Clinics, schools and offices want rooms disinfected at night, when few staff are there. They need a mobile disinfection mist robot. It carries a water-based disinfectant along a mapped route and spreads it as a dry fog. It then returns to a charging dock that the sites already own. By day a cleaner refills it, sets the route and can stop it.

It works indoors at 5 to 40 °C, on hard floors with ramps and door sills, among chairs and beds. The liquid attacks bare steel and must not reach electrics or floor.

Volume is 300 robots a year. The unit cost aim is €4,000, with tooling spread over three years.

| Need | Target or limit |
|---|---|
| Liquid carried | 16 L |
| Fog, adjustable | from 900 mL/h or less to 2,500 mL/h or more |
| Droplets | under 10 µm |
| Fog outlet | at least 1.1 m above the floor |
| Running time | 5 h on an average round, 150 W mean draw |
| Speed | at least 0.8 m/s |
| Floor, with full tank | 4° ramps, 8 mm sills |
| Width, length, height | at most 420, 600, 1,500 mm |
| Turning | about-turn in an 800 mm corridor |
| Mass, empty | at most 55 kg |
| Obstacle view | at least 200°, in a level plane under 300 mm |
| Screen and emergency stop | 800 to 1,200 mm above the floor |
| Emergency stop | within 0.5 m on level floor; releasing the button starts nothing |
| Filling height | at most 900 mm |
| Leaks | no single fault wets floor or electrics, even when switched off |
| Dock (existing) | two sprung contacts, 128 and 152 mm above the floor, 42 V, 5 A; infrared beam at 185 mm |

## Design

**65 kg in an 800 mm corridor**

I budget 49 kg empty, so the full robot is 65 kg. The corridor settles the steering. With a steered axle, a 400 mm wheelbase and 45° of lock, the rear axle's middle runs on a 400 mm radius. The body then sweeps at least 2 × (400 + 180) = 1,160 mm. Two driven wheels at mid-length turn it on the spot instead. A 360 × 540 mm plan has corners at 324 mm radius, a 649 mm circle.

A 4° ramp asks 65 × 9.81 × (0.070 + 0.02 rolling) = 57 N, or 2.0 N·m at each 140 mm wheel. Hub motors rated 5 N·m do this without gears, and at 820°/s they give 1.0 m/s. Geared motors lose on room. Even at 420 mm width, only about 70 mm remains between wheel and battery once the wheel's mounting is in, and an inline gearmotor with encoder is longer than that.

Four castors carry the body, so the drive wheels must be sprung or they would hang free at the foot of a ramp. At 4° they need 7 mm of droop; I give 15 mm each way. Each wheel's aluminium carrier slides on two 12 mm rods, with a spring between them. Compressed 34 mm at 3.34 N/mm, the spring gives about 114 N. With 30 N of wheel and carrier, each tyre bears 144 N. The wheel stands 41 mm outboard of the rods, so each ball bushing takes 144 × 41 / (2 × 30) = 98 N at rest. At full bump, with 194 N on the tyre and, at a friction of 0.5, 97 N of side force 155 mm below the bushings' middle, it takes (194 × 41 + 97 × 155) / 60 + 97 / 4 = 407 N, against a static rating of 598 N. A stiffer spring would give more grip but take load off the castors, which keep the robot upright.

The frame is three laser-cut steel plates, 6, 3 and 4 mm thick, on turned hexagon posts. Aluminium would be lighter, but 55 kg allows steel, and steel serves the cost. The lidar stands in a slot between the lower shell and the top deck. No frame post stands beside it: the top deck overhangs its front posts by 176 mm. The slot's rear wall lies 96 mm behind the lidar's axis, which leaves about 237° of view.

**A constant 33 mm over the discs**

Spinning-disc humidifiers are cheap but throw drops well above 10 µm. Piezo discs at 1.7 MHz make drops of about 3 µm. Each gives 375 mL/h, so six would make only 2,250. I take eight, which also suits an eight-channel oscillator. A dial pulses them for lower output.

Discs need a steady depth, so they cannot sit in the bottom of a 16 L tank that empties. They get a shallow pool, fed from the tank above by a float valve. A tank in the chassis would lower the weight, but it would need a pump and take the battery's room. The tank's inside, 348 × 318 mm, gives about 17 L up to the top of the level window. The fog riser and finger recesses take some back and the sump adds a little, which leaves 16 L.

An 80 mm fan blows over the pool and up through the tank's middle into a 75 mm PVC mast. Four arms let the fog out at 1.3 m. They rise 15°, so condensate runs back to the pool.

**When the valve leaks**

Heights are above the atomizer's floor. The pool works at 89 mm. The tank is airtight except for a breather pipe ending at 101 mm. If the valve sticks, the rising pool covers that mouth and the tank stops feeding, with no power needed. An overflow lip stands at 109 mm, and the fan's air ports begin at 118.5 mm. A bell over the overflow has its ports 17 mm under the working level, so fog cannot escape there.

The overflow and all other fittings in the pool's floor lie over a 0.9 L tray that draws out to the left. A sensor under it stops fog and wheels at about 0.2 L. The chassis electronics sit below, under a folded steel roof without a hatch. The atomizer's leads pass it in glands, and the plinth's posts in foam collars. The discs' oscillator and its control board stay in the atomizer's base, beside the drip opening.

**Power, stopping and docking**

The 42 V dock suits ten lithium-ion cells in series, here eight abreast. With 2.6 Ah cells they would hold 749 Wh: 5.0 h at 150 W when new, but only 4.0 h once aged to 80%. Cells of 3.5 Ah fit the same case and add about 0.3 kg. At 36 V and 28 Ah they hold 1,008 Wh, which is 6.7 h new and 5.4 h at 80%. The dock's 5 A need about 6 h to fill them, which the day allows.

The stop button drops a latching relay that halts the motor driver. After 0.75 s a contactor cuts drives and atomizer, and relays short the motor phases. Only a reset at the screen starts the robot again. With a friction of 0.5 the tyres brake with 144 N, so 65 kg stops from 1 m/s in 65 / (2 × 144) = 0.23 m.

At rated torque the wheels press the dock with 2 × 5 / 0.07 = 143 N. A 3 mm steel bracket, 44 mm wide, backs the plastic shell there. At the upper contact, 52 mm above the floor plate, it sees 143 × 52 / 66 = 113 MPa, about half the yield of S235.

Screen and stop button sit on a steel hoop behind the tank. On the tank itself, they would have to be unplugged each time it comes off. Their cables run inside the hoop's legs.

**Three hundred a year**

Injection moulds for parts as large as tank and atomizer base would weigh on €4,000, and the tank is hollow. Both are rotomoulded in PP, which resists the liquid and can be welded, and their openings and true seats are milled. This asks for an even 4 mm wall, generous radii and 2° on the cores. The lower shell is vacuum formed in ABS, with 1° of draft. Band and plinth are folded, and the doors cut flat, from 1.5 mm steel. Only the two head halves and the float are small and detailed enough for injection moulds. Most round PP fittings are turned, and the fixed ones among them spin-welded. Motors, bushings, battery, driver, sensors, screen, discs and fan are bought.

Assembly goes upwards: floor plate with posts, rods and wheels; lidar deck, which preloads the springs; shell; top deck with its units; band and plinth; the atomizer, leak-tested on the bench; tank, hoop, head and mast. The battery goes in last, from below, on four screws. The power board's fuses and plugs lie behind a rear door; the main fuse is reached with the battery out. To clean the pool, the mast pulls off, two thumb screws come out and the tank lifts away.

**Against the brief**

- Liquid: met, 16 L.
- Fog: upper end met by rating, about 2,900 mL/h at the oscillator's 216 W, less what condenses on the way, to be measured; lower end to be tested. Droplet size: to be tested.
- Outlet height: met, 1.3 m.
- Running time: met, 6.7 h at 150 W with a new battery and 5.4 h with one aged to 80%. At constant full fog it draws 290 W and lasts 3.5 h when new, less than the tank does. Cold at 5 °C may use up the aged battery's 8% in hand; if a test shows so, it must grow.
- Speed: met, 1.0 m/s. Ramps: met, 2.0 of 5 N·m and, at 7 mm of droop, 57 N of 144 − 7 × 3.34 = 121 N of grip.
- Sills: to be tested. From rest, 8 mm asks about 137 N at the front castors, roughly all the grip there is, and the drive wheels ask a friction of 0.52, so it needs a run-up; if that fails, wheels and castors must be larger.
- Size: met, 364 × 544 × 1,330 mm over screw heads, and 417 mm wide with castors swung out sideways. Turning: met, 649 mm.
- Mass: 49 kg budgeted, to be weighed. By volume the drawn pieces come to nearer 52 kg, which leaves pan, brakes and ballast about 3 kg; a full parts list must settle it.
- View: met, 237°, below 262 mm.
- Screen and stop: met, between 950 and 1,080 mm. The fog dial is lower, at 491 mm.
- Stop distance: to be tested. If the driver ignores the halt, the robot rolls 0.75 m before the relays act, so their delay must be cut. Restart only by reset: met.
- Filling height: met, about 775 mm.
- Leaks: missed. If a pool seal weeps while the robot is off, the float keeps refilling the pool and the tray can run over onto the floor. A leak at the drain cock, at its end of the hose or in the tank's outer wall falls outside the tray. The protection of the electrics is to be tested, and the bare control board needs a sealed case. With the filler cap off, the breather gives no backup. A pan reaching past the atomizer's walls and drain cock must hold all 16 L and the pool; even at 360 × 540 mm it is over 82 mm deep on the level and 82 + 540 × 0.070 / 2 = 101 mm on a ramp, which raises the tank.
- Dock: met, contacts at 128 and 152 mm, receiver at 185 mm.
- Surroundings: heat not shown; the temperatures of oscillator, driver and battery at 40 °C must be worked out. Rust: missed; within the fog's reach, guide rods and ball bushings are bare bearing steel and must be stainless, and wheel springs and castor bolts are only blackened and need a zinc-flake coat.
- Cost: not costed; parts, labour and tooling over 900 robots must be summed. Rotomoulding, folded covers, steel plates and gearless motors serve it.

Three more weak spots must be cured. Shorted motors do not hold at rest, so the robot creeps on a ramp and must park and dock on level floor. Each drive wheel needs a spring-applied brake with hand release, for at least 65 × 9.81 × 0.070 × 0.07 / 2 = 1.6 N·m. There is no bumper or cliff sensor; stairs are left to map and depth camera. Both must be added and act on the stop relay; the sensors must see an edge more than the 0.23 m stopping distance ahead of the castors. And a push of roughly 50 N at the hoop may lift the empty robot's rear castors, and sideways (49 × 9.81 − 2 × 144) × 143 / 930 = 30 N those of one side, which a test must confirm. Lengthways the castors must stand further apart, within 600 mm; sideways they already fill 417 of 420 mm, so ballast must lie low in the chassis, up to 55 kg in all, which gives (55 × 9.81 − 2 × 144) × 143 / 930 = 39 N at most. Full or empty, the robot must then stand on a 10° slope facing any way, as the trade tests appliances, and the push that tips it has to be worked out.

The model below still lacks the pan and these cures, and release waits for them. Mass, size, turning, ramps, sills, stopping distance, filling height and running time must then be reckoned again. Aged to 80%, the battery has 806 / 5 − 150 = 11 W to spare for holding the brakes off; if they draw more, it must grow.

design.py (build123d, millimetres) builds the pieces and their assembly, and ends with product, the parts list, where each made piece names the folder of its shop programs. Its other words: bodies: what moves as one, the first standing still; joins: how the copies of a body hold; joints: a tree, each at 0 in the pose drawn; stops: copies that meet at the end of a range; followers: pushed along until they touch; rolls: how it runs on the floor; springs: their two ends; cables: drawn only; order: each copy with the way it comes from, and how far; show: about six seconds of the product at work; set: formed after fitting; along: threaded on before the wire is fixed; carries: the load of its use; yearly: how many are made in a year; spec: the ratings, loads, sizes and flows of such a product; drives: what moves each axis; tools: tool points with their payload. Part 1 of 4:

FILE: design.py
"""Mist disinfection robot: a two-wheel chassis with a 16 L ultrasonic atomizer, a mast and a screen head."""
from functools import cache
from math import cos, radians, sin, tan

from build123d import *


def both(*points):
    """Each point, and its twin on the other side of the robot."""
    return [(side * p[0], *p[1:]) for p in points for side in (1, -1)]


def four(x, y, at=(0, 0)):
    return [(at[0] + i * x, at[1] + j * y) for j in (-1, 1) for i in (1, -1)]


# ---------------------------------------------------------------- sizes
LENGTH, WIDTH, HEIGHT = 540, 360, 1330
DRAFT = 1
LEAN = tan(radians(DRAFT))
CLEAR = {3: 3.4, 4: 4.5, 5: 5.5, 6: 6.6}
WIDE = {4: 5.5, 6: 8}                                   # where a folded or formed piece meets its screws
PITCH = {3: 0.5, 4: 0.7, 5: 0.8, 6: 1}
SHEET, DECK, PLATE = 1.5, 3, 5
FOLD = 2 * SHEET                                        # outside radius of the folds in 1.5 mm sheet
CLINCH_HOLE, STANDOFF_HOLE, STANDOFF_H, INSERT_HOLE, INSERT_L, WASHER_T = 5.4, 4.2, 10, 5, 4, 1.6

# Castors
CASTOR_H, CASTOR_D, CASTOR_W, CASTOR_TRAIL = 94, 75, 25, 28
CASTOR_PLATE, CASTOR_PLATE_T, CASTOR_BOLT = (64, 82), 3, (23, 32)
CASTORS = four(143, 198)

# Frame
FLOOR_Z, FLOOR_T = CASTOR_H, 6
FLOOR_TOP = FLOOR_Z + FLOOR_T
ROD_D, ROD_L = 12, 105
ROD_PILOT, ROD_FOOT, ROD_HEAD, ROD_WASHER = 10, 5, 2.5, 3   # the rods' stepped ends stand in reamed holes
LIDAR_DECK_Z = FLOOR_TOP + ROD_L
LIDAR_DECK_W, LIDAR_DECK_Y = 320, (-250, 60)
TOP_DECK_Z, TOP_DECK_T = 265, 4
TOP_DECK_TOP = TOP_DECK_Z + TOP_DECK_T
POST_FLATS, POST_NECK, POST_TAP, POST_DRILL, POST_CHAMFER = 15, 12, 17, 22, 0.5   # hexagon bar, for gripper and spanner
POST_D = POST_FLATS / cos(radians(30))
MAIN_POSTS = both((140, -92), (140, 100), (92, 240))
LIDAR_POSTS = both((80, -130))
HOOP_POSTS = both((124, 217.5), (155, 250))
GROMMET_HOLE, GROMMET_BORE, SMALL_HOLE, SMALL_BORE = 30, 24, 20, 14
POWER_WAY, SIGNAL_WAY, SENSOR_WAY, RELEASE_WAY = (95, 160), (-95, 160), (-60, -70), (-80, 20)
MOTOR_WAYS = both((84, 100))

# Drive and suspension
WHEEL_D, WHEEL_W, WHEEL_X = 140, 45, 151
AXLE_Z, AXLE_D, AXLE_FLATS, AXLE_END = WHEEL_D / 2, 17, 14, 92
ROD_X, ROD_Y, TRAVEL = 110, 36, 15                      # the foot of a 5 degree ramp takes 8.5 of the droop
RODS = four(ROD_X, ROD_Y)
REBOUND_D, REBOUND_T = 28, 5
BUSH_D, BUSH_L, ROD_HOLE = 21, 30, 14                   # LM12UU ball bushing
BUSH_SEAT, SEAT_L = BUSH_D + 0.03, 2 * BUSH_L           # room for retaining compound
CARRIER_T, CARRIER_W, STEM_W = 30, 104, 44
CARRIER_TOP = LIDAR_DECK_Z - REBOUND_T - TRAVEL
CARRIER_BAR = CARRIER_TOP - (FLOOR_TOP + REBOUND_T + TRAVEL)
SLOT_W, SLOT_DEPTH = AXLE_FLATS + 0.1, AXLE_D - 0.5     # the axle stands 0.5 proud, so the clamp squeezes it
CARRIER_H = CARRIER_TOP - (AXLE_Z + AXLE_D / 2 - SLOT_DEPTH)
CLAMP_Y, CLAMP_W, CLAMP_L, CLAMP_T = 14.5, 30, 48, 10     # screws tightened to 5 N m
CLAMP_Z = AXLE_Z - AXLE_D / 2 - CLAMP_T
SPRING_WIRE, SPRING_D, SPRING_COILS, SPRING_FREE = 2.5, 24, 12, 118
POCKET_D, POCKET_DEPTH = SPRING_D + 1, 66
SPRING_SEAT_T, SPRING_PLUG, SPRING_PLUG_L, SPRING_PEG = 2, 18, 10, 10
SPRING_FITTED = LIDAR_DECK_Z - SPRING_SEAT_T - (CARRIER_TOP - POCKET_DEPTH)
WHEEL_BAY, STEM_BAY = 144, 47

# Lower shell
SHELL_Z, SHELL_TOP, SHELL_WALL = 100, 211, 3
SHELL_FRONT, SHELL_REAR, SHELL_CORNER, SHELL_FLAT, SHELL_BOW = -266, 263, 30, 100, 11
SHELL_EDGE = 5                                          # a formed edge needs this radius
WAIST_Y, WAIST_TOP = -112, TOP_DECK_Z - 0.5             # closed rear of the lidar slot
WINDOW_W, WINDOW_H, WINDOW_R, WINDOW_Z, WINDOW_LAP, PANE = 80, 30, 2.5, 132, 6, 2
LIDAR_Y, LIDAR_W, LIDAR_FOOT, LIDAR_HEAD, LIDAR_H, LIDAR_SCREW = -208, 64, 26, 44, 54, 25
LIDAR_HOLE = LIDAR_W + 2
SIDE_Y, SIDE_Z, BRACKET_W, BRACKET_FOOT, BRACKET_H, BRACKET_X = 140, 120, 30, 30, 30, 154
PROBES, PROBE_D = both((120, 165)), 18
CONTACT_Z, BLOCK_W, BLOCK_H, BLOCK_T = 140, 100, 48, 4
CONTACT_W, CONTACT_H, CONTACT_T, CONTACT_Y, CONTACT_SCREW = 84, 14, 3, 12, 32
STUD_D, STUD_L, M3_WASHER, M3_NUT, TERMINAL_T, TERMINAL_L = 3, 20, 0.8, 2.4, 0.8, 14
RECEIVER_Z, RECEIVER_D = 185, 12                        # finds the dock's infrared beam
DOCK_W, DOCK_FOOT, DOCK_H = 44, 30, 77                  # backs the contacts: the wheels' 143 N bend it 0.3, at 110 MPa
DOCK_SCREWS, DOCK_FEET = both((14, 170)), both((14, 242))

# Units in the chassis
BATTERY_W, BATTERY_L, BATTERY_H, BATTERY_Y = 116, 262, 72, -40
BATTERY_BAY, TRAY, TRAY_T, TRAY_SCREWS = (128, 316), (132, 352), 4, four(50, 167, (0, BATTERY_Y))
STRAP_W, STRAP_FOOT, PAD_T, PAD_SET, EAR_W, EAR_H = 64, 21, 5, 3.5, 200, 22
BUFFER, BUFFER_T, BUFFER_SET = (60, 16), 4, 3           # foam on all four sides takes up the pack's 1 mm either way
BUFFER_Y, BUFFER_ZS = 65, (20, 63)
STRAP_SCREWS = four(20, BATTERY_L / 2 + 17)
DRIVER_AT, DRIVER_SIZE, DRIVER_SCREW = (0, 180), (150, 97, 31), (70, 36)
FUSE_AT, FUSE_SIZE, FUSE_SCREW = (100, 150), (22, 64, 22), 27
CAMERA_SIZE, CAMERA_BACK, CAMERA_SCREW = (90, 25, 25), -232, 22.5
CAMERA_BRACKET_W, CAMERA_BRACKET_H, CAMERA_FOOT = 64, 42, 28
CAMERA_FEET = both((22, CAMERA_BACK + 18))
COMPUTER_AT, COMPUTER_SIZE, COMPUTER_SCREW = (-30, -190), (164, 120, 42), (76, 45)
CONTROLLER_AT, CONTROLLER_SIZE, CONTROLLER_SCREW = (0, 20), (100, 60, 20), (45, 20)
CONVERTER_AT, CONVERTER_SIZE, CONVERTER_SCREW = (115, 15), (86, 74, 32), (38, 25)
CONTACTOR_AT, CONTACTOR_D, CONTACTOR_H, CONTACTOR_SCREW, CONTACTOR_STUD = (45, 95), 40, 45, 27, 9
BRAKE_AT, BRAKE_SIZE, BRAKE_SCREW = (0, 15), (110, 70, 36), (50, 25)
SPEAKER_AT, SPEAKER_W, SPEAKER_H, SPEAKER_SCREW = (115, -200), 53, 22, 21
LUG = 4                                                 # thickness of the units' mounting lugs
BOARD_T, BOARD_R = 1.6, 2
POWER_AT, POWER_W, POWER_L, POWER_SCREW = (0, 190), 140, 100, (65, 45)   # its fuses lie behind the service door
POWER_Z = TOP_DECK_Z + STANDOFF_H
POWER_PLUGS = {"battery": (56, -24), "drive": (56, 24), "atomizer": (14, 40), "contactor": (36, -3), "button": (-38, -43), "jack": (-4, -43), "dock": (-20, -43),
               "stop": (-14.25, 35), "halt": (-2, 35), "coil": (-1.5, 13), "brake": (6, 13), "head": (-38, 43), "controller": (-18, 24), "computer": (-52, 43)}

# Band and plinth
BAND_TOP, BAND_H, CORNER_GAP, CORNER_RELIEF = 365, 100, 0.5, 1
POST_COLLAR_D, POST_COLLAR_H = 24, 6                    # seal the band's roof round the plinth's posts
DOOR_Z, DOOR_W, DOOR_H, DOORWAY, DOOR_SCREWS = 316, 232, 80, (200, 68), four(108, 26)   # in the rear face
BUTTON_AT, BUTTON_D, JACK_AT, JACK_D = (-80, -12), 19, (-80, 16), 8   # in the door, as seen from behind
RELEASE_AT, RELEASE_D, RELEASE_NECK, RELEASE_BLOCK = (80, 0), 22, 18, (30, 46, 60)   # frees the wheels for pushing
GLANDS, GLAND_D, GLAND_H, GLAND_NECK, GLAND_LEAD = [(98, 222), (72, 222)], 12, 20, 8, 6   # for the atomizer's two leads, behind the plinth
VENTS, VENT_PITCH, VENT_W, VENT_H = 9, 10, 4, 44
PLINTH_W, PLINTH_FRONT, PLINTH_REAR, PLINTH_H = 354, -158, 196, 30
PLINTH_TOP = BAND_TOP + PLINTH_H
TONGUE_W, TONGUE_H, TONGUE_SCREWS = 120, 24, both((45, PLINTH_TOP - 16))
# Catch tray, 0.9 L: a drawer in the plinth, under the overflow and every other fitting in the pool's floor
CATCH_W, CATCH_L, CATCH_H, CATCH_R, CATCH_WALL, CATCH_DRAFT, CATCH_ROOT = 300, 184, 21, 16, 2, 5, 6
CATCH_RIM, CATCH_MOUTH, CATCH_PULLS, CATCH_PULL_D = (348, 198, 8), 3, both((162, 0)), 14
CHANNEL_H, CHANNEL_R, LEAK_X, LEAK_D, LEAK_L = 2.5, 150, -110, 18, 25
DRIP_WINDOW, DRIP_STEP = (230, 88), 4                   # in the atomizer's floor; the plinth's is one step wider all round
CATCH_SLOT, CATCH_COVER, CATCH_COVER_Z, CATCH_SCREW = (CATCH_RIM[1] + 4, CATCH_H + 1), (240, 24), BAND_TOP + 14, 111

# Hoop
TUBE, TUBE_R, HOOP_Y, HOOP_TOP = 35, 2, 217.5, 944
LEG_X = (WIDTH - TUBE) / 2
LEG_Z = BAND_TOP + PLATE
LEG_L, BAR_L = HOOP_TOP - TUBE - LEG_Z, WIDTH - 2 * TUBE
FOOT_X, FOOT_Y, LEG_WAY = (110, WIDTH / 2), (198, 264), 25
HEAD_BOLT, HEAD_WAY, KEY_HOLE = 30, 72, 11

# Head
HEAD_W, HEAD_H, HEAD_R, HEAD_WALL, HEAD_EDGE = 220, 118, 14, 2.5, 7
FACE_DEPTH, BACK_DEPTH, HEAD_Y = 26, 42, 198            # depths
VISOR_W, VISOR_H, VISOR_UP = 156, 44, 9
EYES, EYE_D, EYE_HOLE = both((58, VISOR_UP + 7)), 18, 16
HEAD_SCREWS, BOSS_D, BOSS_ROOT, LIP_H, LIP_T = four(94, 43), 9, 0.7, 2, 1.2
PILLAR_D, PILLAR_BORE, PILLAR_FLOOR, NUT_PLATE = 11, 8, 3, (110, 26)
SCREEN_VIEW, SCREEN_SIZE, SCREEN_SCREWS, SCREEN_BOSS, SCREEN_PILOT = (155, 87), (165, 100, 6), four(88, 24), 7.7, 2.2
SCREEN_SEAL, SCREEN_GAP = 1, 0.7                        # foam frame, free and squeezed
STOP_X, STOP_D, STOP_HOLE, STOP_TRAVEL = 55, 25, 16, 3

# Atomizer, about its own middle
ATOM_Y, ATOM_W, ATOM_L, ATOM_CORNER, WALL = 28, 356, 326, 28, 4
ATOM_Z = PLINTH_TOP + DECK
BASE_H, BASE_EDGE, SEAM_EDGE = 154, 20, 1.5             # the tank lifts off at a fine seam just above the dial panel
TANK_H, TANK_EDGE = 225, 22
PANEL_W, PANEL_H, PANEL_R, DIAL_Z, LAMP_UP, LAMP_D = 142, 94, 5, 93, 38, 5
PANEL_SEAT = (PANEL_W + 0.8, PANEL_H + 0.8, PANEL_R + 0.4)
POT_LUG, POT_LUG_D = -7, 2.8                            # keeps the potentiometer from turning
KNOB_D, KNOB_H, KNOB_RIM, KNOB_DISH, KNOB_GAP, KNOB_EDGE = 40, 18, 3, 0.5, 1, 1
POT_BUSH, POT_SHAFT, POT_FLAT, KNOB_POCKET, KNOB_POCKET_H, KNOB_BORE_H, KNOB_SCREW = 7, 6, 1.5, 14, 4, 15, 9
SIGHT_W, SIGHT_H, SIGHT_Z, SIGHT_LAP = 18, 134, 94, 4
RECESS_W, RECESS_FRONT, RECESS_DEPTH, RECESS_R, RECESS_ROOT = 302, -135, 6, 10, 2
GRIP_W, GRIP_H, GRIP_DEPTH, GRIP_R, GRIP_ROOT, GRIP_EDGE = 100, 70, 24, 14, 6, 5   # a finger recess in each side of the tank
TANK_LUG_W, TANK_LUG_T, TANK_SCREWS, THUMB_L, THUMB_WASHER = 80, 10, both(((ATOM_W - GRIP_DEPTH) / 2, 0)), 25, 2
RIM_NUT_D, RIM_NUT_HEAD, RIM_NUT_T, RIM_NUT_L = 7, 14, 1, 18   # the lug lies on its head, so the screw's 1000 N bypass the wall and press the lug with 10 MPa
TOP_T, TOP_REAR, TOP_REBATE, TOP_REBATE_H, TOP_GAP = 5, 155, 8, 2.5, 2
# Inside and rear of the atomizer
PLINTH_POSTS = four(120, 106, (0, ATOM_Y))
DOWEL_HOLE, HEAD_ROOM = 11.5, 10
CORE_DRAFT = 2                                          # on the cores that the rotomouldings shrink onto
CORE_LEAN = tan(radians(CORE_DRAFT))
BLIND_HOLE, BLIND_L = 6, 8                              # closed inserts, where the wall is wet
ATOM_FLOOR_W, ATOM_FLOOR_L, ATOM_SCREWS = 312, 282, both((145, -100), (145, 0), (145, 100))
HATCH_W, HATCH_L, HATCH_R = 270, 252, 20
WELL_W, WELL_Y, WELL_R, SHELF_Z, WELL_ROOT, MOUTH = 270, (-113, 132), 30, 95, 4, 6
POOL_W, POOL_Y, POOL_R, POOL_Z, POOL_ROOT = 236, (-84, 34), 25, 52, 8
LEDGE_W, LEDGE_DEPTH, LEDGE_ROOT = 16, 7.2, 1
GASKET_IN, GASKET_W, GASKET_T = 6.5, 8, 10              # squeezed 2.8, which takes up the warp of the mouldings
SUMP_H, SUMP_PLAY, SUMP_ROOT, SUMP_EDGE = 12, 1, 3, 5.5
SUMP_Z = BASE_H - SUMP_H
TANK_FEET, TANK_FOOT_D, TANK_FOOT_L = four(110, 97, (0, 9)), 20, 44   # set down, the tank stands on these, with breather and valve stem clear of the floor
RISER_D, RISER_MOUTH, RISER_SEAT, RISER_LEAD = 71, 96, 40, 1   # the collar's seat is milled true
RISER_WAIST = TANK_H - RECESS_DEPTH - RISER_SEAT
RING_CORD, RING_GLAND, RING_GROOVE, RING_PLAY = 2.5, 2.2, 3.15, 0.2   # O-rings of cap and mast: squeezed 12%, about 50 N to pull
FILL_Y, FILL_D, NECK_D, NECK_T, NECK_L, NECK_BORE, NECK_SEAL = 104, 72, 82, 2, 19, 64, 8
CAP_D, CAP_T, CAP_THREAD, CAP_PITCH, CAP_RELIEF, CAP_LAND = 76, 3, 60, 2, 57, 1.5
FINGERS, FINGER_D, FINGER_DEPTH = both((14.5, 0)), 22, 10
DISCS, DISC_NECK = both((30, -25), (66, -25), (30, 11), (66, 11)), 18
LEVEL_AT, LEVEL_NECK = (100, -7), 8                     # its float lies from 68 to 84, wholly under the working level
FAN_Y, FAN_W, FAN_T, FAN_BORE, FAN_SCREW = 84, 80, 25, 76, 35.75   # 80 mm fan, holes on 71.5
CHIMNEY_D, CHIMNEY_WALL, CHIMNEY_H, CHIMNEY_SPIGOT, HOOD_T = 84, 3, 44, 3.5, 4
AIR_PORT, AIR_PORT_Z, AIR_PORT_TURNS = 16, 31.5, [31 * (k - 3.5) for k in range(8)]   # they face away from the pool
# The pool works at 89. Should the valve leak, it rises to the breather's mouth at 101 and locks the air out of the tank, which stops within 0.3 L.
# The overflow's lip lies 0.4 L higher, at 109, in the pool's middle where slosh is least; the sills of the air ports lie at 118.5.
BREATHER_AT, BREATHER_Z, BREATHER_L, BREATHER_D, BREATHER_WALL = (-92, -15), 101, 260, 16, 2
OVERFLOW_AT, OVERFLOW_Z, OVERFLOW_D, OVERFLOW_BORE = (0, -7), 109, 24, 20   # too wide to run full, so the trap does not siphon
TRAP_D, TRAP_BORE, TRAP_H, TRAP_ROOF = 36, 30.4, 70, 3
TRAP_THREAD, TRAP_PITCH, TRAP_SEAT, TRAP_TAP = 32, 1.5, 7, 9
TRAP_PORT, TRAP_PORT_Z, TRAP_PORT_TURNS = 10, 15, (0, 90, 180, 270)   # 17 under the working level; the fan presses with 5 mm of water
BOSS_FLANGE, BOSS_FLANGE_T, BARB_L, CLIP_W, CLIP_IN = 22, 3, 20, 7, 4
DRAIN_AT, DRAIN_Z, DRAIN_NECK, DRAIN_BORE, DRAIN_BARB, DRAIN_HOSE = (-96, 14), 33, 12, 7, 9, (12, 8)
COCK_NECK, COCK_NECK_L, COCK_PLUG = 16, 12, 14
INLET_W, INLET_H, INLET_R, INLET_Z, FILTER_T = 120, 60, 6, 60, 8
GRILLE_W, GRILLE_H, GRILLE_SCREWS, GRILLE_SLOTS, GRILLE_SLOT = 148, 80, four(67, 30), (3, 7), (34, 4)
EAVE_W, EAVE_H, EAVE_T, EAVE_RISE, EAVE_UP = 168, 15, 15, 15, GRILLE_H / 2 + 2   # the hood leads what runs down the rear wall past the inlet
OSCILLATOR_AT, OSCILLATOR_SIZE, OSCILLATOR_SCREW = (0, 85), (180, 70, 45), (84, 22)
MIST_AT, MIST_W, MIST_L, MIST_SCREW = (0, -88), 96, 60, (44, 26)
MIST_Z = STANDOFF_H - DECK
MIST_PLUGS = {"power": (38, -6), "oscillator": (20, 22), "level": (-2, 24), "fan": (-22, 24), "signal": (-42, 0), "dial": (-16, -24), "lamp": (4, -24)}
SOCKETS, SOCKET_D, SOCKET_NECK, SOCKET_HEAD = [(122, 75), (96, 75)], 16, 12, 4   # power and signal, in the rear wall
PLUG_THREAD, PLUG_GRIP, PLUG_DROP = 12, 9, 26           # M12 to IEC 61076-2, L-coded and A-coded: neither plug fits the other
PLUG_REACH = GLANDS[0][1] - ATOM_Y - ATOM_L / 2 - SOCKET_HEAD
VALVE_AT, VALVE_HOLE, VALVE_BOSS, VALVE_BOSS_H, VALVE_SEAL_BORE, VALVE_SEAL_L = (-85, -63.5), 30, 38, 8, 24.2, 3.5
VALVE_D, VALVE_PITCH, VALVE_FLANGE, VALVE_FLANGE_T, VALVE_NECK, VALVE_NECK_L = 24, 1.5, 32, 5, 21, 2.65
VALVE_BORE, VALVE_LAND, VALVE_RISE, VALVE_WEB, VALVE_GUIDE = 15, 0.6, 1, 15, 5.2
VALVE_PORT, VALVE_PORTS = 3, four(4.1, 4.1)              # they also take a pin spanner
POPPET_D, POPPET_T, STEM_D, SEAL_T, SEAL_SET, CLIP_D, CLIP_T, CLIP_UP = 18, 3, 5, 2, 0.5, 4, 0.7, 4
VALVE_WIRE, VALVE_SPRING_D, VALVE_COILS, VALVE_PRELOAD, VALVE_LIFT = 0.4, 6.7, 7, 4.5, 4.5
# Spring, stem and a full tank hold the poppet shut with 1 N; the dry float lifts it with 1.6 N or more.
# The seal leaves its seat at a level of 88.4 under a full tank and 89.6 under a low one: 33 to 34 over the discs.
FLOAT_L, FLOAT_W, FLOAT_H, FLOAT_WALL, FLOAT_TAIL, FLOAT_BELL, FLOAT_LID = 193, 29, 22, 2.5, 29, 20, 3
FLOAT_TOP, PIVOT_UP, PIVOT_D, PIVOT_L, FLOAT_LEVER = 106, 11, 5, 30, 16
FLOAT_TILT, FLOAT_SWING = 4, 14                         # with the valve shut the float points up; dry, it swings down to the pool's floor
FLOAT_EAR_L, FLOAT_EAR_H, PIVOT_WASHER = 16, 17, 0.8
SETTER_X, SETTER_HEAD, THIN_NUT = -17.5, 4, 3           # the screw in the tail sets the level
SETTER_BOSS, SETTER_HOLE, SETTER_INSERT = 11, 7, 6
STEM_TIP, STEM_FLAT = 115, 3                            # at half lift the tip lies level with the pivot
PIVOT_X, PIVOT_Z = VALVE_AT[0] + FLOAT_LEVER, FLOAT_TOP + PIVOT_UP
SETTER_TOP = PIVOT_UP + (FLOAT_LEVER - STEM_FLAT / 2) * sin(radians(FLOAT_TILT)) - (PIVOT_Z - STEM_TIP) * cos(radians(FLOAT_TILT))
HANGER_Y, HANGER_W, HANGER_FOOT, HANGER_H = VALVE_AT[1] - PIVOT_L / 2 - PIVOT_WASHER, 34, 28, 30
HANGER_SCREWS = [(PIVOT_X + dx, -100) for dx in (-10, 10)]
SEAT_Z, VALVE_Z = SUMP_Z + WALL + VALVE_RISE, SUMP_Z - VALVE_BOSS_H
STEM_L = SEAT_Z + SEAL_T - SEAL_SET - STEM_TIP
VALVE_FITTED = VALVE_Z - VALVE_FLANGE_T - (STEM_TIP + CLIP_UP + CLIP_T)

# Collar, mast and nozzle
COLLAR_D, COLLAR_NECK, COLLAR_H, COLLAR_LIP = 114, 82, 30, 5
MAST_D, MAST_WALL = 75, 2                               # 75 mm PVC pipe
MAST_SEAT, MAST_SOCKET, MAST_LEAD, COLLAR_BORE = 8, MAST_D + 0.3, 0.8, 58
MAST_MOUTH, MAST_MOUTH_L = 71.6, 30                     # bored, since the pipe comes with a bore of 70.2 to 71.3
SPIGOT_L, COLLAR_SPIGOT, SPIGOT_LEAD, RING_UP = 28, TOP_T + RISER_SEAT - 1, 1, 8
COLLAR_Z = ATOM_Z + BASE_H + TANK_H - RECESS_DEPTH + TOP_T
HUB_Z, HUB_H, HUB_BORE, HUB_ROOF, HUB_EDGE = 1245, 60, 54, 5, 2
MAST_L = HUB_Z - COLLAR_Z - MAST_SEAT
ARM_D, ARM_WALL, ARM_RISE, ARM_REACH, ARM_SEAT = 25, 1.5, 15, 186, 31
ARM_TURNS = (45, 135, 225, 315)
ARM_Z = HEIGHT - HUB_Z - ARM_REACH * sin(radians(ARM_RISE)) - ARM_D / 2 * cos(radians(ARM_RISE))

# ---------------------------------------------------------------- places
ON = (Align.CENTER, Align.CENTER, Align.MIN)
UNDER = (Align.CENTER, Align.CENTER, Align.MAX)
CUT = Mode.SUBTRACT
DOWN, FRONT = Rot(180, 0, 0), Rot(90, 0, 0)
HALF_TURN = Rot(0, 0, 180)
REAR = HALF_TURN * FRONT
SIDES = (Location(), HALF_TURN)                         # the robot's left (+x) and right
ATOM = Pos(0, ATOM_Y, ATOM_Z)
TANK = ATOM * Pos(0, 0, BASE_H)
HEAD = Pos(0, HEAD_Y, HOOP_TOP) * Rot(90 - DRAFT, 0, 0) * Pos(0, HEAD_H / 2, 0)   # its drafted floor lies flat on the hoop
HEAD_BACK = HEAD * Rot(0, 180, 0)


def shell_wall(turn, reach, across, z):
    """A place on the shell's drafted wall, z outward; turn 0 is the front, 180 the rear."""
    return Rot(0, 0, turn) * Pos(across, (z - SHELL_Z) * LEAN - reach, z) * Rot(90 - DRAFT, 0, 0)


def head_wall(x, up):
    """A place over the hoop on the roof (up = 1) or floor (-1) of the head's back shell, z outward."""
    depth = HOOP_Y - HEAD_Y
    return Pos(x, up * (HEAD_H / 2 - depth * LEAN), depth) * Rot(-up * (90 - DRAFT), 0, 0)


def air_port(turn):
    return Pos(0, 0, AIR_PORT_Z) * Rot(0, 0, turn) * Pos(0, FAN_BORE / 2) * REAR


def trap_port(turn):
    return Pos(0, 0, TRAP_PORT_Z) * Rot(0, 0, turn) * Pos(0, TRAP_D / 2) * REAR


def arm_axis(turn):
    return Pos(0, 0, ARM_Z) * Rot(0, 0, turn) * Rot(0, 90 - ARM_RISE, 0)


CONTACTS = shell_wall(180, SHELL_REAR, 0, CONTACT_Z)
PROBE_PLACES = [shell_wall(180, SHELL_REAR, x, z) for x, z in PROBES]
SIDE_PLACES = [shell_wall(90 * side, WIDTH / 2, side * SIDE_Y, SIDE_Z) for side in (1, -1)]
RECEIVER = shell_wall(180, SHELL_REAR, 0, RECEIVER_Z)
DOCK_PLACES = [shell_wall(180, SHELL_REAR, x, z) for x, z in DOCK_SCREWS]
DOCK = Pos(0, SHELL_REAR - SHELL_WALL, FLOOR_TOP)
CATCH_DOOR = Pos(PLINTH_W / 2, ATOM_Y, CATCH_COVER_Z) * Rot(0, 0, 90) * FRONT
SHELL_HOLES = ([(p, PROBE_D) for p in PROBE_PLACES] + [(RECEIVER, RECEIVER_D)] + [(p, WIDE[4]) for p in SIDE_PLACES + DOCK_PLACES]
               + [(CONTACTS * Pos(x, y), CLEAR[3]) for x, y in four(CONTACT_SCREW, CONTACT_Y)])
HEAD_HOLES = ([(head_wall(STOP_X, 1), STOP_HOLE + 0.5)] + [(head_wall(x, -1), CLEAR[5]) for x in (HEAD_BOLT, -HEAD_BOLT)]
              + [(head_wall(x, -1), SMALL_HOLE) for x in (HEAD_WAY, -HEAD_WAY)])


# ---------------------------------------------------------------- features
def holes(points, d, plane=Plane.XY, reach=10):
    """Round holes through whatever lies within reach of the plane."""
    with Locations(plane):
        with Locations(*points):
            Cylinder(d / 2, 2 * reach, mode=CUT)


def span(width, ys, radius, z=0, grow=0):
    """A rounded rectangle, centred in x, from ys[0] to ys[1]."""
    with BuildSketch(Plane.XY.offset(z)) as outline:
        with Locations((0, sum(ys) / 2)):
            RectangleRounded(width + 2 * grow, ys[1] - ys[0] + 2 * grow, radius + grow)
    return outline.sketch


def section(*points):
    """A half section (radius, z), to be revolved about z; a third number rounds that corner."""
    with BuildSketch(Plane.XZ) as half:
        with BuildLine():
            Polyline(*[p[:2] for p in points], close=True)
        make_face()
        for r, z, rounding in (p for p in points if len(p) == 3):
            fillet(half.vertices().sort_by_distance((r, z))[0], rounding)
    return half.sketch


def folded(plane, t, *points):
    """The section of a strip, t thick, whose middle line folds at the points with an inside radius of t."""
    with BuildSketch(plane) as strip:
        with BuildLine():
            FilletPolyline(*points, radius=1.5 * t)
        trace(line_width=t)
    return strip.sketch


def level(part, z):
    """The edges of a part that lie at one height."""
    return [e for e in part.edges() if abs(e.bounding_box().min.Z - z) + abs(e.bounding_box().max.Z - z) < 1e-3]


def mouth(part, z):
    """The edge at which the flat face at height z falls into a hollow."""
    return part.faces().filter_by(Plane.XY).filter_by_position(Axis.Z, z - 0.1, z + 0.1)[0].inner_wires()[0].edges()


def tapped_hole(d, tap, drill):
    """A blind tapped hole from z = 0 down, with its drill's point."""
    core = (d - PITCH[d]) / 2
    with BuildPart() as hole:
        revolve(section((0, 0), (d / 2, 0), (d / 2, -tap), (core, -tap), (core, -drill), (0, -drill - core * tan(radians(20)))), Axis.Z)
    return hole.part


def pan(width, length, height):
    """A sheet box, open below, with its top at z = 0: the end flanges cover the edges of the side flanges."""
    x, y, m = width / 2, length / 2, SHEET / 2
    start = FOLD + CORNER_RELIEF
    with BuildPart() as box:
        extrude(folded(Plane.XZ, SHEET, (m - x, -height), (m - x, -m), (x - m, -m), (x - m, -height)), amount=y - start, both=True)
        extrude(folded(Plane.YZ, SHEET, (m - y, -height), (m - y, -m), (y - m, -m), (y - m, -height)), amount=x - start, both=True)
        with Locations((0, y - m, -start), (0, m - y, -start)):
            Box(width, SHEET, height - start, align=UNDER)
        with Locations((x - m, 0, -start), (m - x, 0, -start)):
            Box(SHEET, length - 2 * (SHEET + CORNER_GAP), height - start, align=UNDER)
    return box.part


def shell_plan(inset, z=0):
    """The chassis seen from above: straight sides and rear, and a front that bows."""
    with BuildSketch(Plane.XY.offset(z)) as plan:
        with BuildLine():
            Line((0, SHELL_FRONT), (SHELL_FLAT / 2, SHELL_FRONT))
            TangentArc((SHELL_FLAT / 2, SHELL_FRONT), (WIDTH / 2, SHELL_FRONT + SHELL_BOW), tangent=(1, 0))
            Polyline((WIDTH / 2, SHELL_FRONT + SHELL_BOW), (WIDTH / 2, SHELL_REAR), (0, SHELL_REAR))
            mirror(about=Plane.YZ)
        make_face()
        fillet([v for v in plan.vertices() if abs(v.X) > WIDTH / 2 - 1], SHELL_CORNER)
        if inset:
            offset(amount=-inset)
    return plan.sketch


# ---------------------------------------------------------------- frame
@cache
def make_floor_plate():
    with BuildPart() as plate:
        extrude(shell_plan(SHELL_WALL + 1), amount=FLOOR_T)
        with BuildSketch() as bays:
            for turn in SIDES:
                with Locations(turn):
                    with Locations((WHEEL_X - WHEEL_W / 2 - 2.5, 0)):
                        RectangleRounded(2 * WHEEL_W, WHEEL_BAY, 5, align=(Align.MIN, Align.CENTER))
                    with Locations((ROD_X - CARRIER_T / 2 - 2, 0)):
                        RectangleRounded(2 * CARRIER_T, STEM_BAY, 2, align=(Align.MIN, Align.CENTER))
            with Locations((0, BATTERY_Y)):
                RectangleRounded(*BATTERY_BAY, 4)
        extrude(amount=FLOOR_T, mode=CUT)
        holes(TRAY_SCREWS, 5)
        holes(MAIN_POSTS + LIDAR_POSTS, CLEAR[6])
        holes(RODS, ROD_PILOT)
        holes(MOTOR_WAYS, SMALL_HOLE)
        holes([p for at in CASTORS for p in four(*CASTOR_BOLT, at)], 6)
        holes(FLOOR_SCREWS + FLOOR_LUGS + DOCK_FEET, 4)
    return plate.part


FLOOR_SCREWS = CAMERA_FEET + both((BRACKET_X, SIDE_Y - 8), (BRACKET_X, SIDE_Y + 8))
FLOOR_LUGS = four(*DRIVER_SCREW, DRIVER_AT) + [(FUSE_AT[0], FUSE_AT[1] + dy) for dy in (-FUSE_SCREW, FUSE_SCREW)]
DECK_LUGS = (four(*COMPUTER_SCREW, COMPUTER_AT) + four(*CONTROLLER_SCREW, CONTROLLER_AT) + four(SPEAKER_SCREW, SPEAKER_SCREW, SPEAKER_AT)
             + four(*CONVERTER_SCREW, CONVERTER_AT) + [(CONTACTOR_AT[0] + dx, CONTACTOR_AT[1]) for dx in (-CONTACTOR_SCREW, CONTACTOR_SCREW)])


@cache
def make_lidar_deck():
    with BuildPart() as deck:
        extrude(span(LIDAR_DECK_W, LIDAR_DECK_Y, SHELL_CORNER), amount=DECK)
        holes(LIDAR_POSTS, CLEAR[6])
        holes(RODS, ROD_PILOT)
        holes(both((ROD_X, 0)), SPRING_PEG + 0.5)
        holes(MAIN_POSTS[:2], SMALL_HOLE)
        holes(four(*BRAKE_SCREW, BRAKE_AT), 4)
        holes([SENSOR_WAY], GROMMET_HOLE)
        holes([(0, LIDAR_Y)], GROMMET_BORE)
        holes(four(LIDAR_SCREW, LIDAR_SCREW, (0, LIDAR_Y)), CLEAR[3])
    return deck.part


@cache
def make_top_deck():
    with BuildPart() as deck:
        with BuildSketch():
            RectangleRounded(WIDTH - 2 * SHEET - 1, LENGTH - 2 * SHEET - 1, 2)
            with Locations(SPEAKER_AT):
                with GridLocations(8, 8, 4, 4):
                    Circle(2.25, mode=CUT)
        extrude(amount=TOP_DECK_T)
        holes(MAIN_POSTS + PLINTH_POSTS + HOOP_POSTS, CLEAR[6])
        holes([POWER_WAY, SIGNAL_WAY, SENSOR_WAY], GROMMET_HOLE)
        holes([RELEASE_WAY], SMALL_HOLE)
        holes(four(*POWER_SCREW, POWER_AT), STANDOFF_HOLE)
        holes(DECK_LUGS, 4)
    return deck.part


def post(length, neck=0):
    """A hexagon post, tapped M6 at both ends; over the last `neck` it is turned down to leave a shoulder."""
    face, r, c = POST_FLATS / 2 - POST_CHAMFER, POST_NECK / 2, POST_CHAMFER
    top = [(face + 2, length - neck), (r, length - neck), (r, length - c), (r - c, length)] if neck else [(face + 2, length - 2), (face, length)]
    with BuildPart() as part:
        with BuildSketch():
            RegularPolygon(POST_FLATS / 2, 6, major_radius=False)
        extrude(amount=length)
        revolve(section((0, 0), (face, 0), (face + 2, 2), *top, (0, length)), Axis.Z, mode=Mode.INTERSECT)
        with Locations(DOWN, Pos(0, 0, length)):
            add(tapped_hole(6, POST_TAP, POST_DRILL), mode=CUT)
    return part.part


@cache
def make_main_post():
    return post(TOP_DECK_Z - FLOOR_TOP)


@cache
def make_lidar_post():
    return post(ROD_L)


@cache
def make_hoop_post():
    return post(BAND_TOP - SHEET - TOP_DECK_TOP)


@cache
def make_plinth_post():
    return post(PLINTH_TOP - SHEET - TOP_DECK_TOP, PLINTH_H)


@cache
def make_wheel_carrier():
    """Slides on two rods, with the spring in a pocket between them; the slot in its stem takes the flats of the motor's axle. Top face at z = 0."""
    with BuildPart() as carrier:
        Box(CARRIER_T, CARRIER_W, CARRIER_BAR, align=UNDER)
        Box(CARRIER_T, STEM_W, CARRIER_H, align=UNDER)
        with Locations((0, 0, -CARRIER_H)):
            Box(CARRIER_T, SLOT_W, SLOT_DEPTH, align=ON, mode=CUT)
        with Locations((0, ROD_Y), (0, -ROD_Y)):
            CounterBoreHole(ROD_HOLE / 2, BUSH_SEAT / 2, SEAT_L, CARRIER_BAR)
            Cone(BUSH_SEAT / 2, BUSH_SEAT / 2 + 0.5, 0.5, align=UNDER, mode=CUT)
        Cylinder(POCKET_D / 2, POCKET_DEPTH, align=UNDER, mode=CUT)
        Cone(POCKET_D / 2, POCKET_D / 2 + 0.5, 0.5, align=UNDER, mode=CUT)
        with Locations(*[Pos(0, y, -CARRIER_H) * DOWN for y in (CLAMP_Y, -CLAMP_Y)]):
            add(tapped_hole(6, POST_TAP, POST_DRILL), mode=CUT)
    return carrier.part


@cache
def make_axle_clamp():
    with BuildPart() as clamp:
        with BuildSketch():
            RectangleRounded(CLAMP_W, CLAMP_L, 4)
        extrude(amount=CLAMP_T)
        holes([(0, CLAMP_Y), (0, -CLAMP_Y)], CLEAR[6], reach=CLAMP_T)
    return clamp.part


def ring(outside, bore, height):
    with BuildPart() as part:
        with BuildSketch():
            Circle(outside / 2)
            Circle(bore / 2, mode=CUT)
        extrude(amount=height)
    return part.part


@cache
def make_wheel_spring():
    return ring(SPRING_D, SPRING_D - 2 * SPRING_WIRE, SPRING_FITTED)


@cache
def make_spring_seat():
    """Its plug stands in the spring, its peg in the lidar deck; z = 0 bears on the deck."""
    peg, plug, low = SPRING_PEG / 2, SPRING_PLUG / 2, -SPRING_SEAT_T - SPRING_PLUG_L
    with BuildPart() as seat:
        revolve(section((0, low), (plug - 1, low), (plug, low + 1), (plug, -SPRING_SEAT_T), (SPRING_D / 2, -SPRING_SEAT_T), (SPRING_D / 2, 0),
                        (peg, 0), (peg, DECK), (peg - 1, DECK + 1), (0, DECK + 1)), Axis.Z)
    return seat.part


@cache
def make_rebound_washer():
    return ring(REBOUND_D, ROD_D - 0.4, REBOUND_T)


@cache
def make_battery_tray():
    """Four screws hold it under the floor; with it out, a hand reaches the main fuse and the driver's plugs."""
    with BuildPart() as tray:
        with BuildSketch():
            RectangleRounded(*TRAY, 8)
        extrude(amount=TRAY_T)
        holes([(x, y - BATTERY_Y) for x, y in TRAY_SCREWS], CLEAR[5])
        holes(STRAP_SCREWS, 4)
    return tray.part


@cache
def make_battery_strap():
    m = SHEET / 2
    x, y, z = BATTERY_W / 2 + BUFFER_SET + m, BATTERY_L / 2 + BUFFER_SET + m, BATTERY_H + PAD_SET + m
    with BuildPart() as strap:
        extrude(folded(Plane.YZ, SHEET, (-y - STRAP_FOOT, m), (-y, m), (-y, z), (y, z), (y, m), (y + STRAP_FOOT, m)), amount=STRAP_W / 2, both=True)
        extrude(folded(Plane.XZ, SHEET, (-x, z - EAR_H), (-x, z), (x, z), (x, z - EAR_H)), amount=EAR_W / 2, both=True)
        holes(STRAP_SCREWS, CLEAR[4])
    return strap.part


@cache
def make_battery_pad():
    """Drawn at its free thickness; the strap squeezes it to PAD_SET."""
    with BuildPart() as pad:
        with BuildSketch():
            RectangleRounded(STRAP_W, BATTERY_L - 20, 5)
        extrude(amount=PAD_T)
    return pad.part


@cache
def make_battery_buffer():
    """Drawn at its free thickness; between strap and pack it is squeezed to BUFFER_SET."""
    with BuildPart() as buffer:
        with BuildSketch():
            RectangleRounded(*BUFFER, 3)
        extrude(amount=BUFFER_T)
    return buffer.part


@cache
def make_camera_bracket():
    m = SHEET / 2
    with BuildPart() as bracket:
        extrude(folded(Plane.YZ, SHEET, (CAMERA_FOOT, m), (m, m), (m, CAMERA_BRACKET_H)), amount=CAMERA_BRACKET_W / 2, both=True)
        holes([(x, y - CAMERA_BACK) for x, y in CAMERA_FEET], CLEAR[4])
        holes(both((CAMERA_SCREW, WINDOW_Z - FLOOR_TOP)), CLEAR[3], Plane.XZ)
    return bracket.part


@cache
def make_shell_bracket():
    """Its upright leans with the shell's draft. The origin is the foot of the shell's inner wall."""
    m = SHEET / 2
    with BuildPart() as bracket:
        extrude(folded(Plane.XZ, SHEET, (-BRACKET_FOOT, m), (-m - m * LEAN, m), (-m - BRACKET_H * LEAN, BRACKET_H)), amount=BRACKET_W / 2, both=True)
        holes([(BRACKET_X + SHELL_WALL - WIDTH / 2, y - SIDE_Y) for _, y in FLOOR_SCREWS[-4::2]], CLEAR[4])
        holes([(0, 0)], CLINCH_HOLE, Plane(Pos(SHELL_WALL - WIDTH / 2, -SIDE_Y, -FLOOR_TOP) * SIDE_PLACES[0]))
    return bracket.part


@cache
def make_dock_bracket():
    """Leads the docking force into the floor plate. It stands between the contacts' studs; the origin is the foot of the shell's inner wall."""
    m = DECK / 2
    with BuildPart() as bracket:
        extrude(folded(Plane.YZ, DECK, (-DOCK_FOOT, m), (-m - m * LEAN, m), (-m - DOCK_H * LEAN, DOCK_H)), amount=DOCK_W / 2, both=True)
        holes([(x, y - DOCK.position.Y) for x, y in DOCK_FEET], CLEAR[4])
        for place in DOCK_PLACES:
            holes([(0, 0)], CLINCH_HOLE, Plane(DOCK.inverse() * place))
    return bracket.part


# ---------------------------------------------------------------- covers of the chassis
@cache
def shell_form(inset):
    """The shell's outer shape, or with an inset the room inside it; it runs 10 past the trim lines."""
    top, step = WAIST_TOP - SHELL_Z + 10, SHELL_TOP - SHELL_Z - inset
    with BuildPart() as form:
        extrude(shell_plan(inset - 10 * LEAN, -10), amount=top + 10, taper=DRAFT)
        with BuildSketch(Plane.YZ) as slot:
            with BuildLine():
                Polyline((-LENGTH, step), (WAIST_Y + inset, step), (WAIST_Y + inset + 100 * LEAN, step + 100), (-LENGTH, step + 100), close=True)
            make_face()
            fillet(slot.vertices().group_by(Axis.Y)[0].sort_by(Axis.X)[-1], SHELL_EDGE + inset)
        extrude(amount=WIDTH, both=True, mode=CUT)
        rim = [e for e in form.edges() if step - 0.01 < e.center().Z < top - 1 and e.center().Y < WAIST_Y + 10]
        fillet([e for e in rim if abs(e.center().X) > 1 or e.center().Y < -LENGTH / 3], SHELL_EDGE - inset)
    return form.part


@cache
def make_lower_shell():
    with BuildPart() as shell:
        add(shell_form(0))
        add(shell_form(SHELL_WALL), mode=CUT)
        Box(2 * WIDTH, 2 * LENGTH, WAIST_TOP - SHELL_Z, align=ON, mode=Mode.INTERSECT)
        with BuildSketch(Plane.XY.offset(SHELL_TOP - SHELL_Z)):
            with Locations((0, LIDAR_Y)):
                RectangleRounded(LIDAR_HOLE, LIDAR_HOLE, 5)
            with Locations(*LIDAR_POSTS):
                Circle(WIDE[6] / 2)
        extrude(amount=-2 * SHELL_WALL, mode=CUT)
        with BuildSketch(Plane.XZ.offset(-SHELL_FRONT)):
            with Locations((0, WINDOW_Z - SHELL_Z)):
                RectangleRounded(WINDOW_W, WINDOW_H, WINDOW_R)
        extrude(amount=-2 * SHELL_WALL, mode=CUT)
        for place, d in SHELL_HOLES:
            holes([(0, 0)], d, Plane(Pos(0, 0, -SHELL_Z) * place), 5)
    return shell.part


@cache
def make_front_window():
    with BuildPart() as pane:
        with BuildSketch():
            RectangleRounded(WINDOW_W + 2 * WINDOW_LAP, WINDOW_H + 2 * WINDOW_LAP, 4)
        extrude(amount=PANE)
    return pane.part


@cache
def make_contact_block():
    with BuildPart() as block:
        with BuildSketch():
            RectangleRounded(BLOCK_W, BLOCK_H, 5)
        extrude(amount=BLOCK_T)
        holes(four(CONTACT_SCREW, CONTACT_Y), CLEAR[3])
    return block.part


@cache
def make_charging_contact():
    with BuildPart() as strip:
        with BuildSketch():
            RectangleRounded(CONTACT_W, CONTACT_H, 3)
        extrude(amount=CONTACT_T)
        holes(both((CONTACT_SCREW, 0)), STUD_D)
    return strip.part


@cache
def make_band_cover():
    """Roofs the electrics: each hole in its top is sealed or covered."""
    rear = Plane.XZ.offset(-LENGTH / 2).shift_origin((0, LENGTH / 2, DOOR_Z - BAND_TOP))
    with BuildPart() as cover:
        add(pan(WIDTH, LENGTH, BAND_H))
        holes(GLANDS, GLAND_D + 0.3)
        holes([(LEAK_X, ATOM_Y)], LEAK_D + 0.3)
        holes(PLINTH_POSTS, POST_NECK + 1)
        holes(HOOP_POSTS, CLEAR[6], reach=SHEET)
        holes(both((LEG_X, HOOP_Y)), SMALL_HOLE, reach=SHEET)
        with BuildSketch(rear):
            RectangleRounded(*DOORWAY, 5)
        extrude(amount=SHEET, mode=CUT)
        holes(DOOR_SCREWS, CLINCH_HOLE, rear)
    return cover.part


@cache
def make_post_collar():
    return ring(POST_COLLAR_D, POST_NECK - 2, POST_COLLAR_H)

@cache
def make_service_door():
    """Opens on the blade fuses and on every plug of the power board. A filter lies behind its vents."""
    with BuildPart() as door:
        with BuildSketch():
            RectangleRounded(DOOR_W, DOOR_H, 6)
            with GridLocations(VENT_PITCH, 0, VENTS, 1):
                SlotOverall(VENT_H, VENT_W, rotation=90, mode=CUT)
        extrude(amount=SHEET)
        holes([BUTTON_AT], BUTTON_D + 0.3)
        holes([JACK_AT], JACK_D + 0.3)
        holes([RELEASE_AT], RELEASE_D + 0.3)
        holes(DOOR_SCREWS, CLEAR[4])
    return door.part


@cache
def make_plinth():
    """Houses the catch tray, which pulls out to the left. Its origin lies under the atomizer's middle."""
    side = Plane(Pos(0, -ATOM_Y, -PLINTH_TOP) * CATCH_DOOR)
    with BuildPart() as plinth:
        with Locations((0, (PLINTH_FRONT + PLINTH_REAR) / 2 - ATOM_Y)):
            add(pan(PLINTH_W, PLINTH_REAR - PLINTH_FRONT, PLINTH_H))
        with BuildSketch():
            RectangleRounded(*DRIP_WINDOW, 10)
            offset(amount=DRIP_STEP)
        extrude(amount=-SHEET, mode=CUT)
        with Locations((PLINTH_W / 2, 0, -PLINTH_H)):
            Box(2 * FOLD, *CATCH_SLOT, align=ON, mode=CUT)
        holes(both((CATCH_SCREW, 0)), CLINCH_HOLE, side)
        holes([(x, y - ATOM_Y) for x, y in PLINTH_POSTS], CLEAR[6])
        holes(ATOM_SCREWS + four(*OSCILLATOR_SCREW, OSCILLATOR_AT), HEAD_ROOM)
        holes([(x, z - PLINTH_TOP) for x, z in TONGUE_SCREWS], CLINCH_HOLE, Plane.XZ.offset(ATOM_Y - PLINTH_REAR))
    return plinth.part


def catch_form(inset):
    """The catch tray's bowl, or with an inset the room inside it. A channel under its floor passes over the leak sensor."""
    with BuildPart() as form:
        extrude(span(CATCH_W, (-CATCH_L / 2, CATCH_L / 2), CATCH_R, CATCH_H, -inset), amount=inset - CATCH_H, taper=CATCH_DRAFT)
        fillet(level(form, inset), CATCH_ROOT - inset)
        with Locations((0, 0, CHANNEL_H - CHANNEL_R)):
            Cylinder(CHANNEL_R + inset, CATCH_W, rotation=(0, 90, 0), mode=CUT)
    return form.part


@cache
def catch_skin():
    with BuildPart() as skin:
        add(catch_form(0))
        with BuildSketch(Plane.XY.offset(CATCH_H)):
            RectangleRounded(*CATCH_RIM)
        extrude(amount=-CATCH_WALL)
        fillet(mouth(skin, CATCH_H - CATCH_WALL), CATCH_MOUTH - CATCH_WALL)
    return skin.part


@cache
def make_catch_tray():
    """Its rim runs between the plinth's posts, either end first; a finger draws it out by the hole."""
    with BuildPart() as tray:
        add(catch_skin())
        add(catch_form(CATCH_WALL), mode=CUT)
        fillet(mouth(tray, CATCH_H), CATCH_MOUTH)
        holes(CATCH_PULLS, CATCH_PULL_D, Plane.XY.offset(CATCH_H))
    return tray.part


@cache
def make_catch_cover():
    """Shuts the catch tray in; the slit under it lets out what runs past the tray."""
    with BuildPart() as cover:
        with BuildSketch():
            RectangleRounded(*CATCH_COVER, 4)
        extrude(amount=SHEET)
        holes(both((CATCH_SCREW, 0)), CLEAR[4])
    return cover.part


# ---------------------------------------------------------------- hoop and head
def square_tube(plane):
    with BuildSketch(plane) as tube:
        RectangleRounded(TUBE, TUBE, TUBE_R)
        RectangleRounded(TUBE - 2 * SHEET, TUBE - 2 * SHEET, TUBE_R - SHEET, mode=CUT)
    return tube.sketch


@cache
def make_hoop_leg():
    with BuildPart() as leg:
        extrude(square_tube(Plane.XY), amount=LEG_L)
    return leg.part


@cache
def make_hoop_bar():
    roof, floor = Plane.XY.offset(TUBE / 2), Plane.XY.offset(-TUBE / 2)
    with BuildPart() as bar:
        extrude(square_tube(Plane.YZ), amount=BAR_L / 2, both=True)
        holes(both((HEAD_BOLT, 0)), CLEAR[5], roof)
        holes(both((HEAD_WAY, 0)), SMALL_HOLE, roof)
        holes(both((HEAD_BOLT, 0)), KEY_HOLE, floor)
    return bar.part


@cache
def make_hoop_cheek():
    with BuildPart() as cheek:
        with BuildSketch():
            Circle(TUBE - SHEET)
            Rectangle(TUBE, TUBE, align=Align.MIN, mode=Mode.INTERSECT)
        extrude(amount=SHEET)
    return cheek.part


@cache
def make_hoop_cap():
    with BuildPart() as cap:
        with BuildSketch():
            Circle(TUBE)
            Circle(TUBE - SHEET, mode=CUT)
            Rectangle(TUBE, TUBE, align=Align.MIN, mode=Mode.INTERSECT)
        extrude(amount=TUBE / 2, both=True)
    return cap.part


@cache
def make_hoop_foot():
    """Its origin lies on the leg's axis; turned over, it serves the other leg."""
    with BuildPart() as foot:
        with BuildSketch():
            with Locations((FOOT_X[0] - LEG_X, FOOT_Y[0] - HOOP_Y)):
                RectangleRounded(FOOT_X[1] - FOOT_X[0], FOOT_Y[1] - FOOT_Y[0], 3, align=Align.MIN)
        extrude(amount=PLATE)
        holes([(0, 0)], LEG_WAY)
        holes([(x - LEG_X, y - HOOP_Y) for x, y in HOOP_POSTS[::2]], CLEAR[6])
    return foot.part


def head_form(depth, inset):
    """One half of the head from the parting plane up, or with an inset the room inside it."""
    with BuildPart() as form:
        with BuildSketch():
            RectangleRounded(HEAD_W - 2 * inset, HEAD_H - 2 * inset, HEAD_R - inset)
        extrude(amount=depth - inset, taper=DRAFT)
        fillet(level(form, depth - inset), HEAD_EDGE - inset)
    return form.part


def roots(part, z, bosses):
    """The circles in which bosses meet the wall at height z."""
    return [e for e in level(part, z) if e.is_closed and any((e.arc_center - Vector(*p, z)).length < 0.01 for p in bosses)]


def head_lip(play):
    with BuildSketch() as lip:
        inset = HEAD_WALL - LIP_T - play
        RectangleRounded(HEAD_W - 2 * inset, HEAD_H - 2 * inset, HEAD_R - inset)
        if not play:
            RectangleRounded(HEAD_W - 2 * HEAD_WALL, HEAD_H - 2 * HEAD_WALL, HEAD_R - HEAD_WALL, mode=CUT)
    return lip.sketch


@cache
def make_head_face():
    inner = FACE_DEPTH - HEAD_WALL
    with BuildPart() as face:
        add(head_form(FACE_DEPTH, 0))
        add(head_form(FACE_DEPTH, HEAD_WALL), mode=CUT)
        extrude(head_lip(0), amount=-LIP_H)
        with BuildSketch(Plane.XY.offset(inner)):
            with Locations((0, VISOR_UP)):
                SlotOverall(VISOR_W + 2 * HEAD_WALL, VISOR_H + 2 * HEAD_WALL)
        extrude(amount=-PANE)
        with BuildSketch(Plane.XY.offset(FACE_DEPTH)):
            with Locations((0, VISOR_UP)):
                SlotOverall(VISOR_W + 0.6, VISOR_H + 0.6)
        extrude(amount=-PANE, mode=CUT)
        holes(EYES, EYE_HOLE + 0.3, Plane.XY.offset(inner), 4)
        with Locations(*HEAD_SCREWS):
            Cone(BOSS_D / 2, BOSS_D / 2 + (inner + 1) * LEAN / 1.5, inner + 1, align=ON)
        fillet(roots(face, inner, HEAD_SCREWS), BOSS_ROOT)
        with Locations(*HEAD_SCREWS):
            Cylinder(INSERT_HOLE / 2, INSERT_L + 1, align=ON, mode=CUT)
            with Locations((0, 0, INSERT_L + 1)):
                Cone(INSERT_HOLE / 2 - 0.2, INSERT_HOLE / 2 - 0.5, inner - INSERT_L - 1, align=ON, mode=CUT)
    return face.part


@cache
def head_back_moulding():
    inner = BACK_DEPTH - HEAD_WALL
    with BuildPart() as back:
        add(head_form(BACK_DEPTH, 0))
        add(head_form(BACK_DEPTH, HEAD_WALL), mode=CUT)
        extrude(head_lip(0.2), amount=LIP_H + 0.3, mode=CUT)
        with BuildSketch(Plane.XY.offset(inner)):
            RectangleRounded(*SCREEN_VIEW, 2)
        extrude(amount=HEAD_WALL, mode=CUT)
        with Locations(*HEAD_SCREWS):
            Cone(PILLAR_D / 2, PILLAR_D / 2 + (inner + 1) * LEAN / 1.8, inner + 1, align=ON)
        fillet(roots(back, inner, HEAD_SCREWS), BOSS_ROOT)
        with Locations(*HEAD_SCREWS):
            Cylinder(CLEAR[4] / 2, PILLAR_FLOOR, align=ON, mode=CUT)
            with Locations((0, 0, PILLAR_FLOOR)):
                Cone(PILLAR_BORE / 2, PILLAR_BORE / 2 + BACK_DEPTH * LEAN / 1.8, BACK_DEPTH, align=ON, mode=CUT)
        with Locations(*[(x, y, inner) for x, y in SCREEN_SCREWS]):
            Cone(3, 3 + SCREEN_BOSS * LEAN, SCREEN_BOSS, align=UNDER)
            Cylinder(SCREEN_PILOT / 2, SCREEN_BOSS, align=UNDER, mode=CUT)
    return back.part


@cache
def make_head_back():
    with BuildPart() as back:
        add(head_back_moulding())
        for place, d in HEAD_HOLES:
            holes([(0, 0)], d, Plane(place), 4)
    return back.part


@cache
def make_head_plate():
    """Takes both bolts, and clamps the floor of the head flat on the hoop."""
    with BuildPart() as plate:
        with BuildSketch():
            RectangleRounded(*NUT_PLATE, 4)
        extrude(amount=PLATE)
        holes(both((HEAD_BOLT, 0)), 5)
    return plate.part


@cache
def make_screen_gasket():
    with BuildPart() as gasket:
        with BuildSketch():
            RectangleRounded(*SCREEN_SIZE[:2], 2)
            RectangleRounded(SCREEN_VIEW[0] + 1, SCREEN_VIEW[1] + 1, 2, mode=CUT)
        extrude(amount=SCREEN_SEAL)
    return gasket.part


@cache
def make_visor():
    with BuildPart() as visor:
        with BuildSketch():
            SlotOverall(VISOR_W, VISOR_H)
        extrude(amount=PANE)
        holes([(x, y - VISOR_UP) for x, y in EYES], EYE_HOLE + 0.3)
    return visor.part


# ---------------------------------------------------------------- atomizer
ATOM_YS = (-ATOM_L / 2, ATOM_L / 2)
ATOM_FRONT, ATOM_REAR = Plane.XZ.offset(ATOM_L / 2), Plane.XZ.offset(-ATOM_L / 2)


@cache
def base_form(inset):
    """The atomizer base as moulded, or with an inset the room inside it. The pool lies in a well."""
    top, ledge, shelf, floor = BASE_H - inset, BASE_H - LEDGE_DEPTH - inset, SHELF_Z - inset, POOL_Z - inset
    with BuildPart() as form:
        extrude(span(ATOM_W, ATOM_YS, ATOM_CORNER, inset, -inset), amount=BASE_H - 2 * inset)
        fillet(level(form, inset), BASE_EDGE - inset)
        if not inset:
            fillet(level(form, top), SEAM_EDGE)
        extrude(span(WELL_W, WELL_Y, WELL_R, top, LEDGE_W + inset), amount=ledge - top, taper=CORE_DRAFT, mode=CUT)
        fillet(level(form, ledge), LEDGE_ROOT + inset)
        if not inset:
            fillet(mouth(form, top), WALL)
        extrude(span(WELL_W, WELL_Y, WELL_R, ledge, inset), amount=shelf - ledge, taper=CORE_DRAFT, mode=CUT)
        fillet(level(form, shelf), WELL_ROOT + inset)
        fillet(mouth(form, ledge), MOUTH - inset)
        extrude(span(POOL_W, POOL_Y, POOL_R, shelf, inset + (shelf - floor) * CORE_LEAN), amount=floor - shelf, taper=CORE_DRAFT, mode=CUT)
        fillet(level(form, floor), POOL_ROOT + inset)
        fillet(mouth(form, shelf), MOUTH - inset)
    return form.part
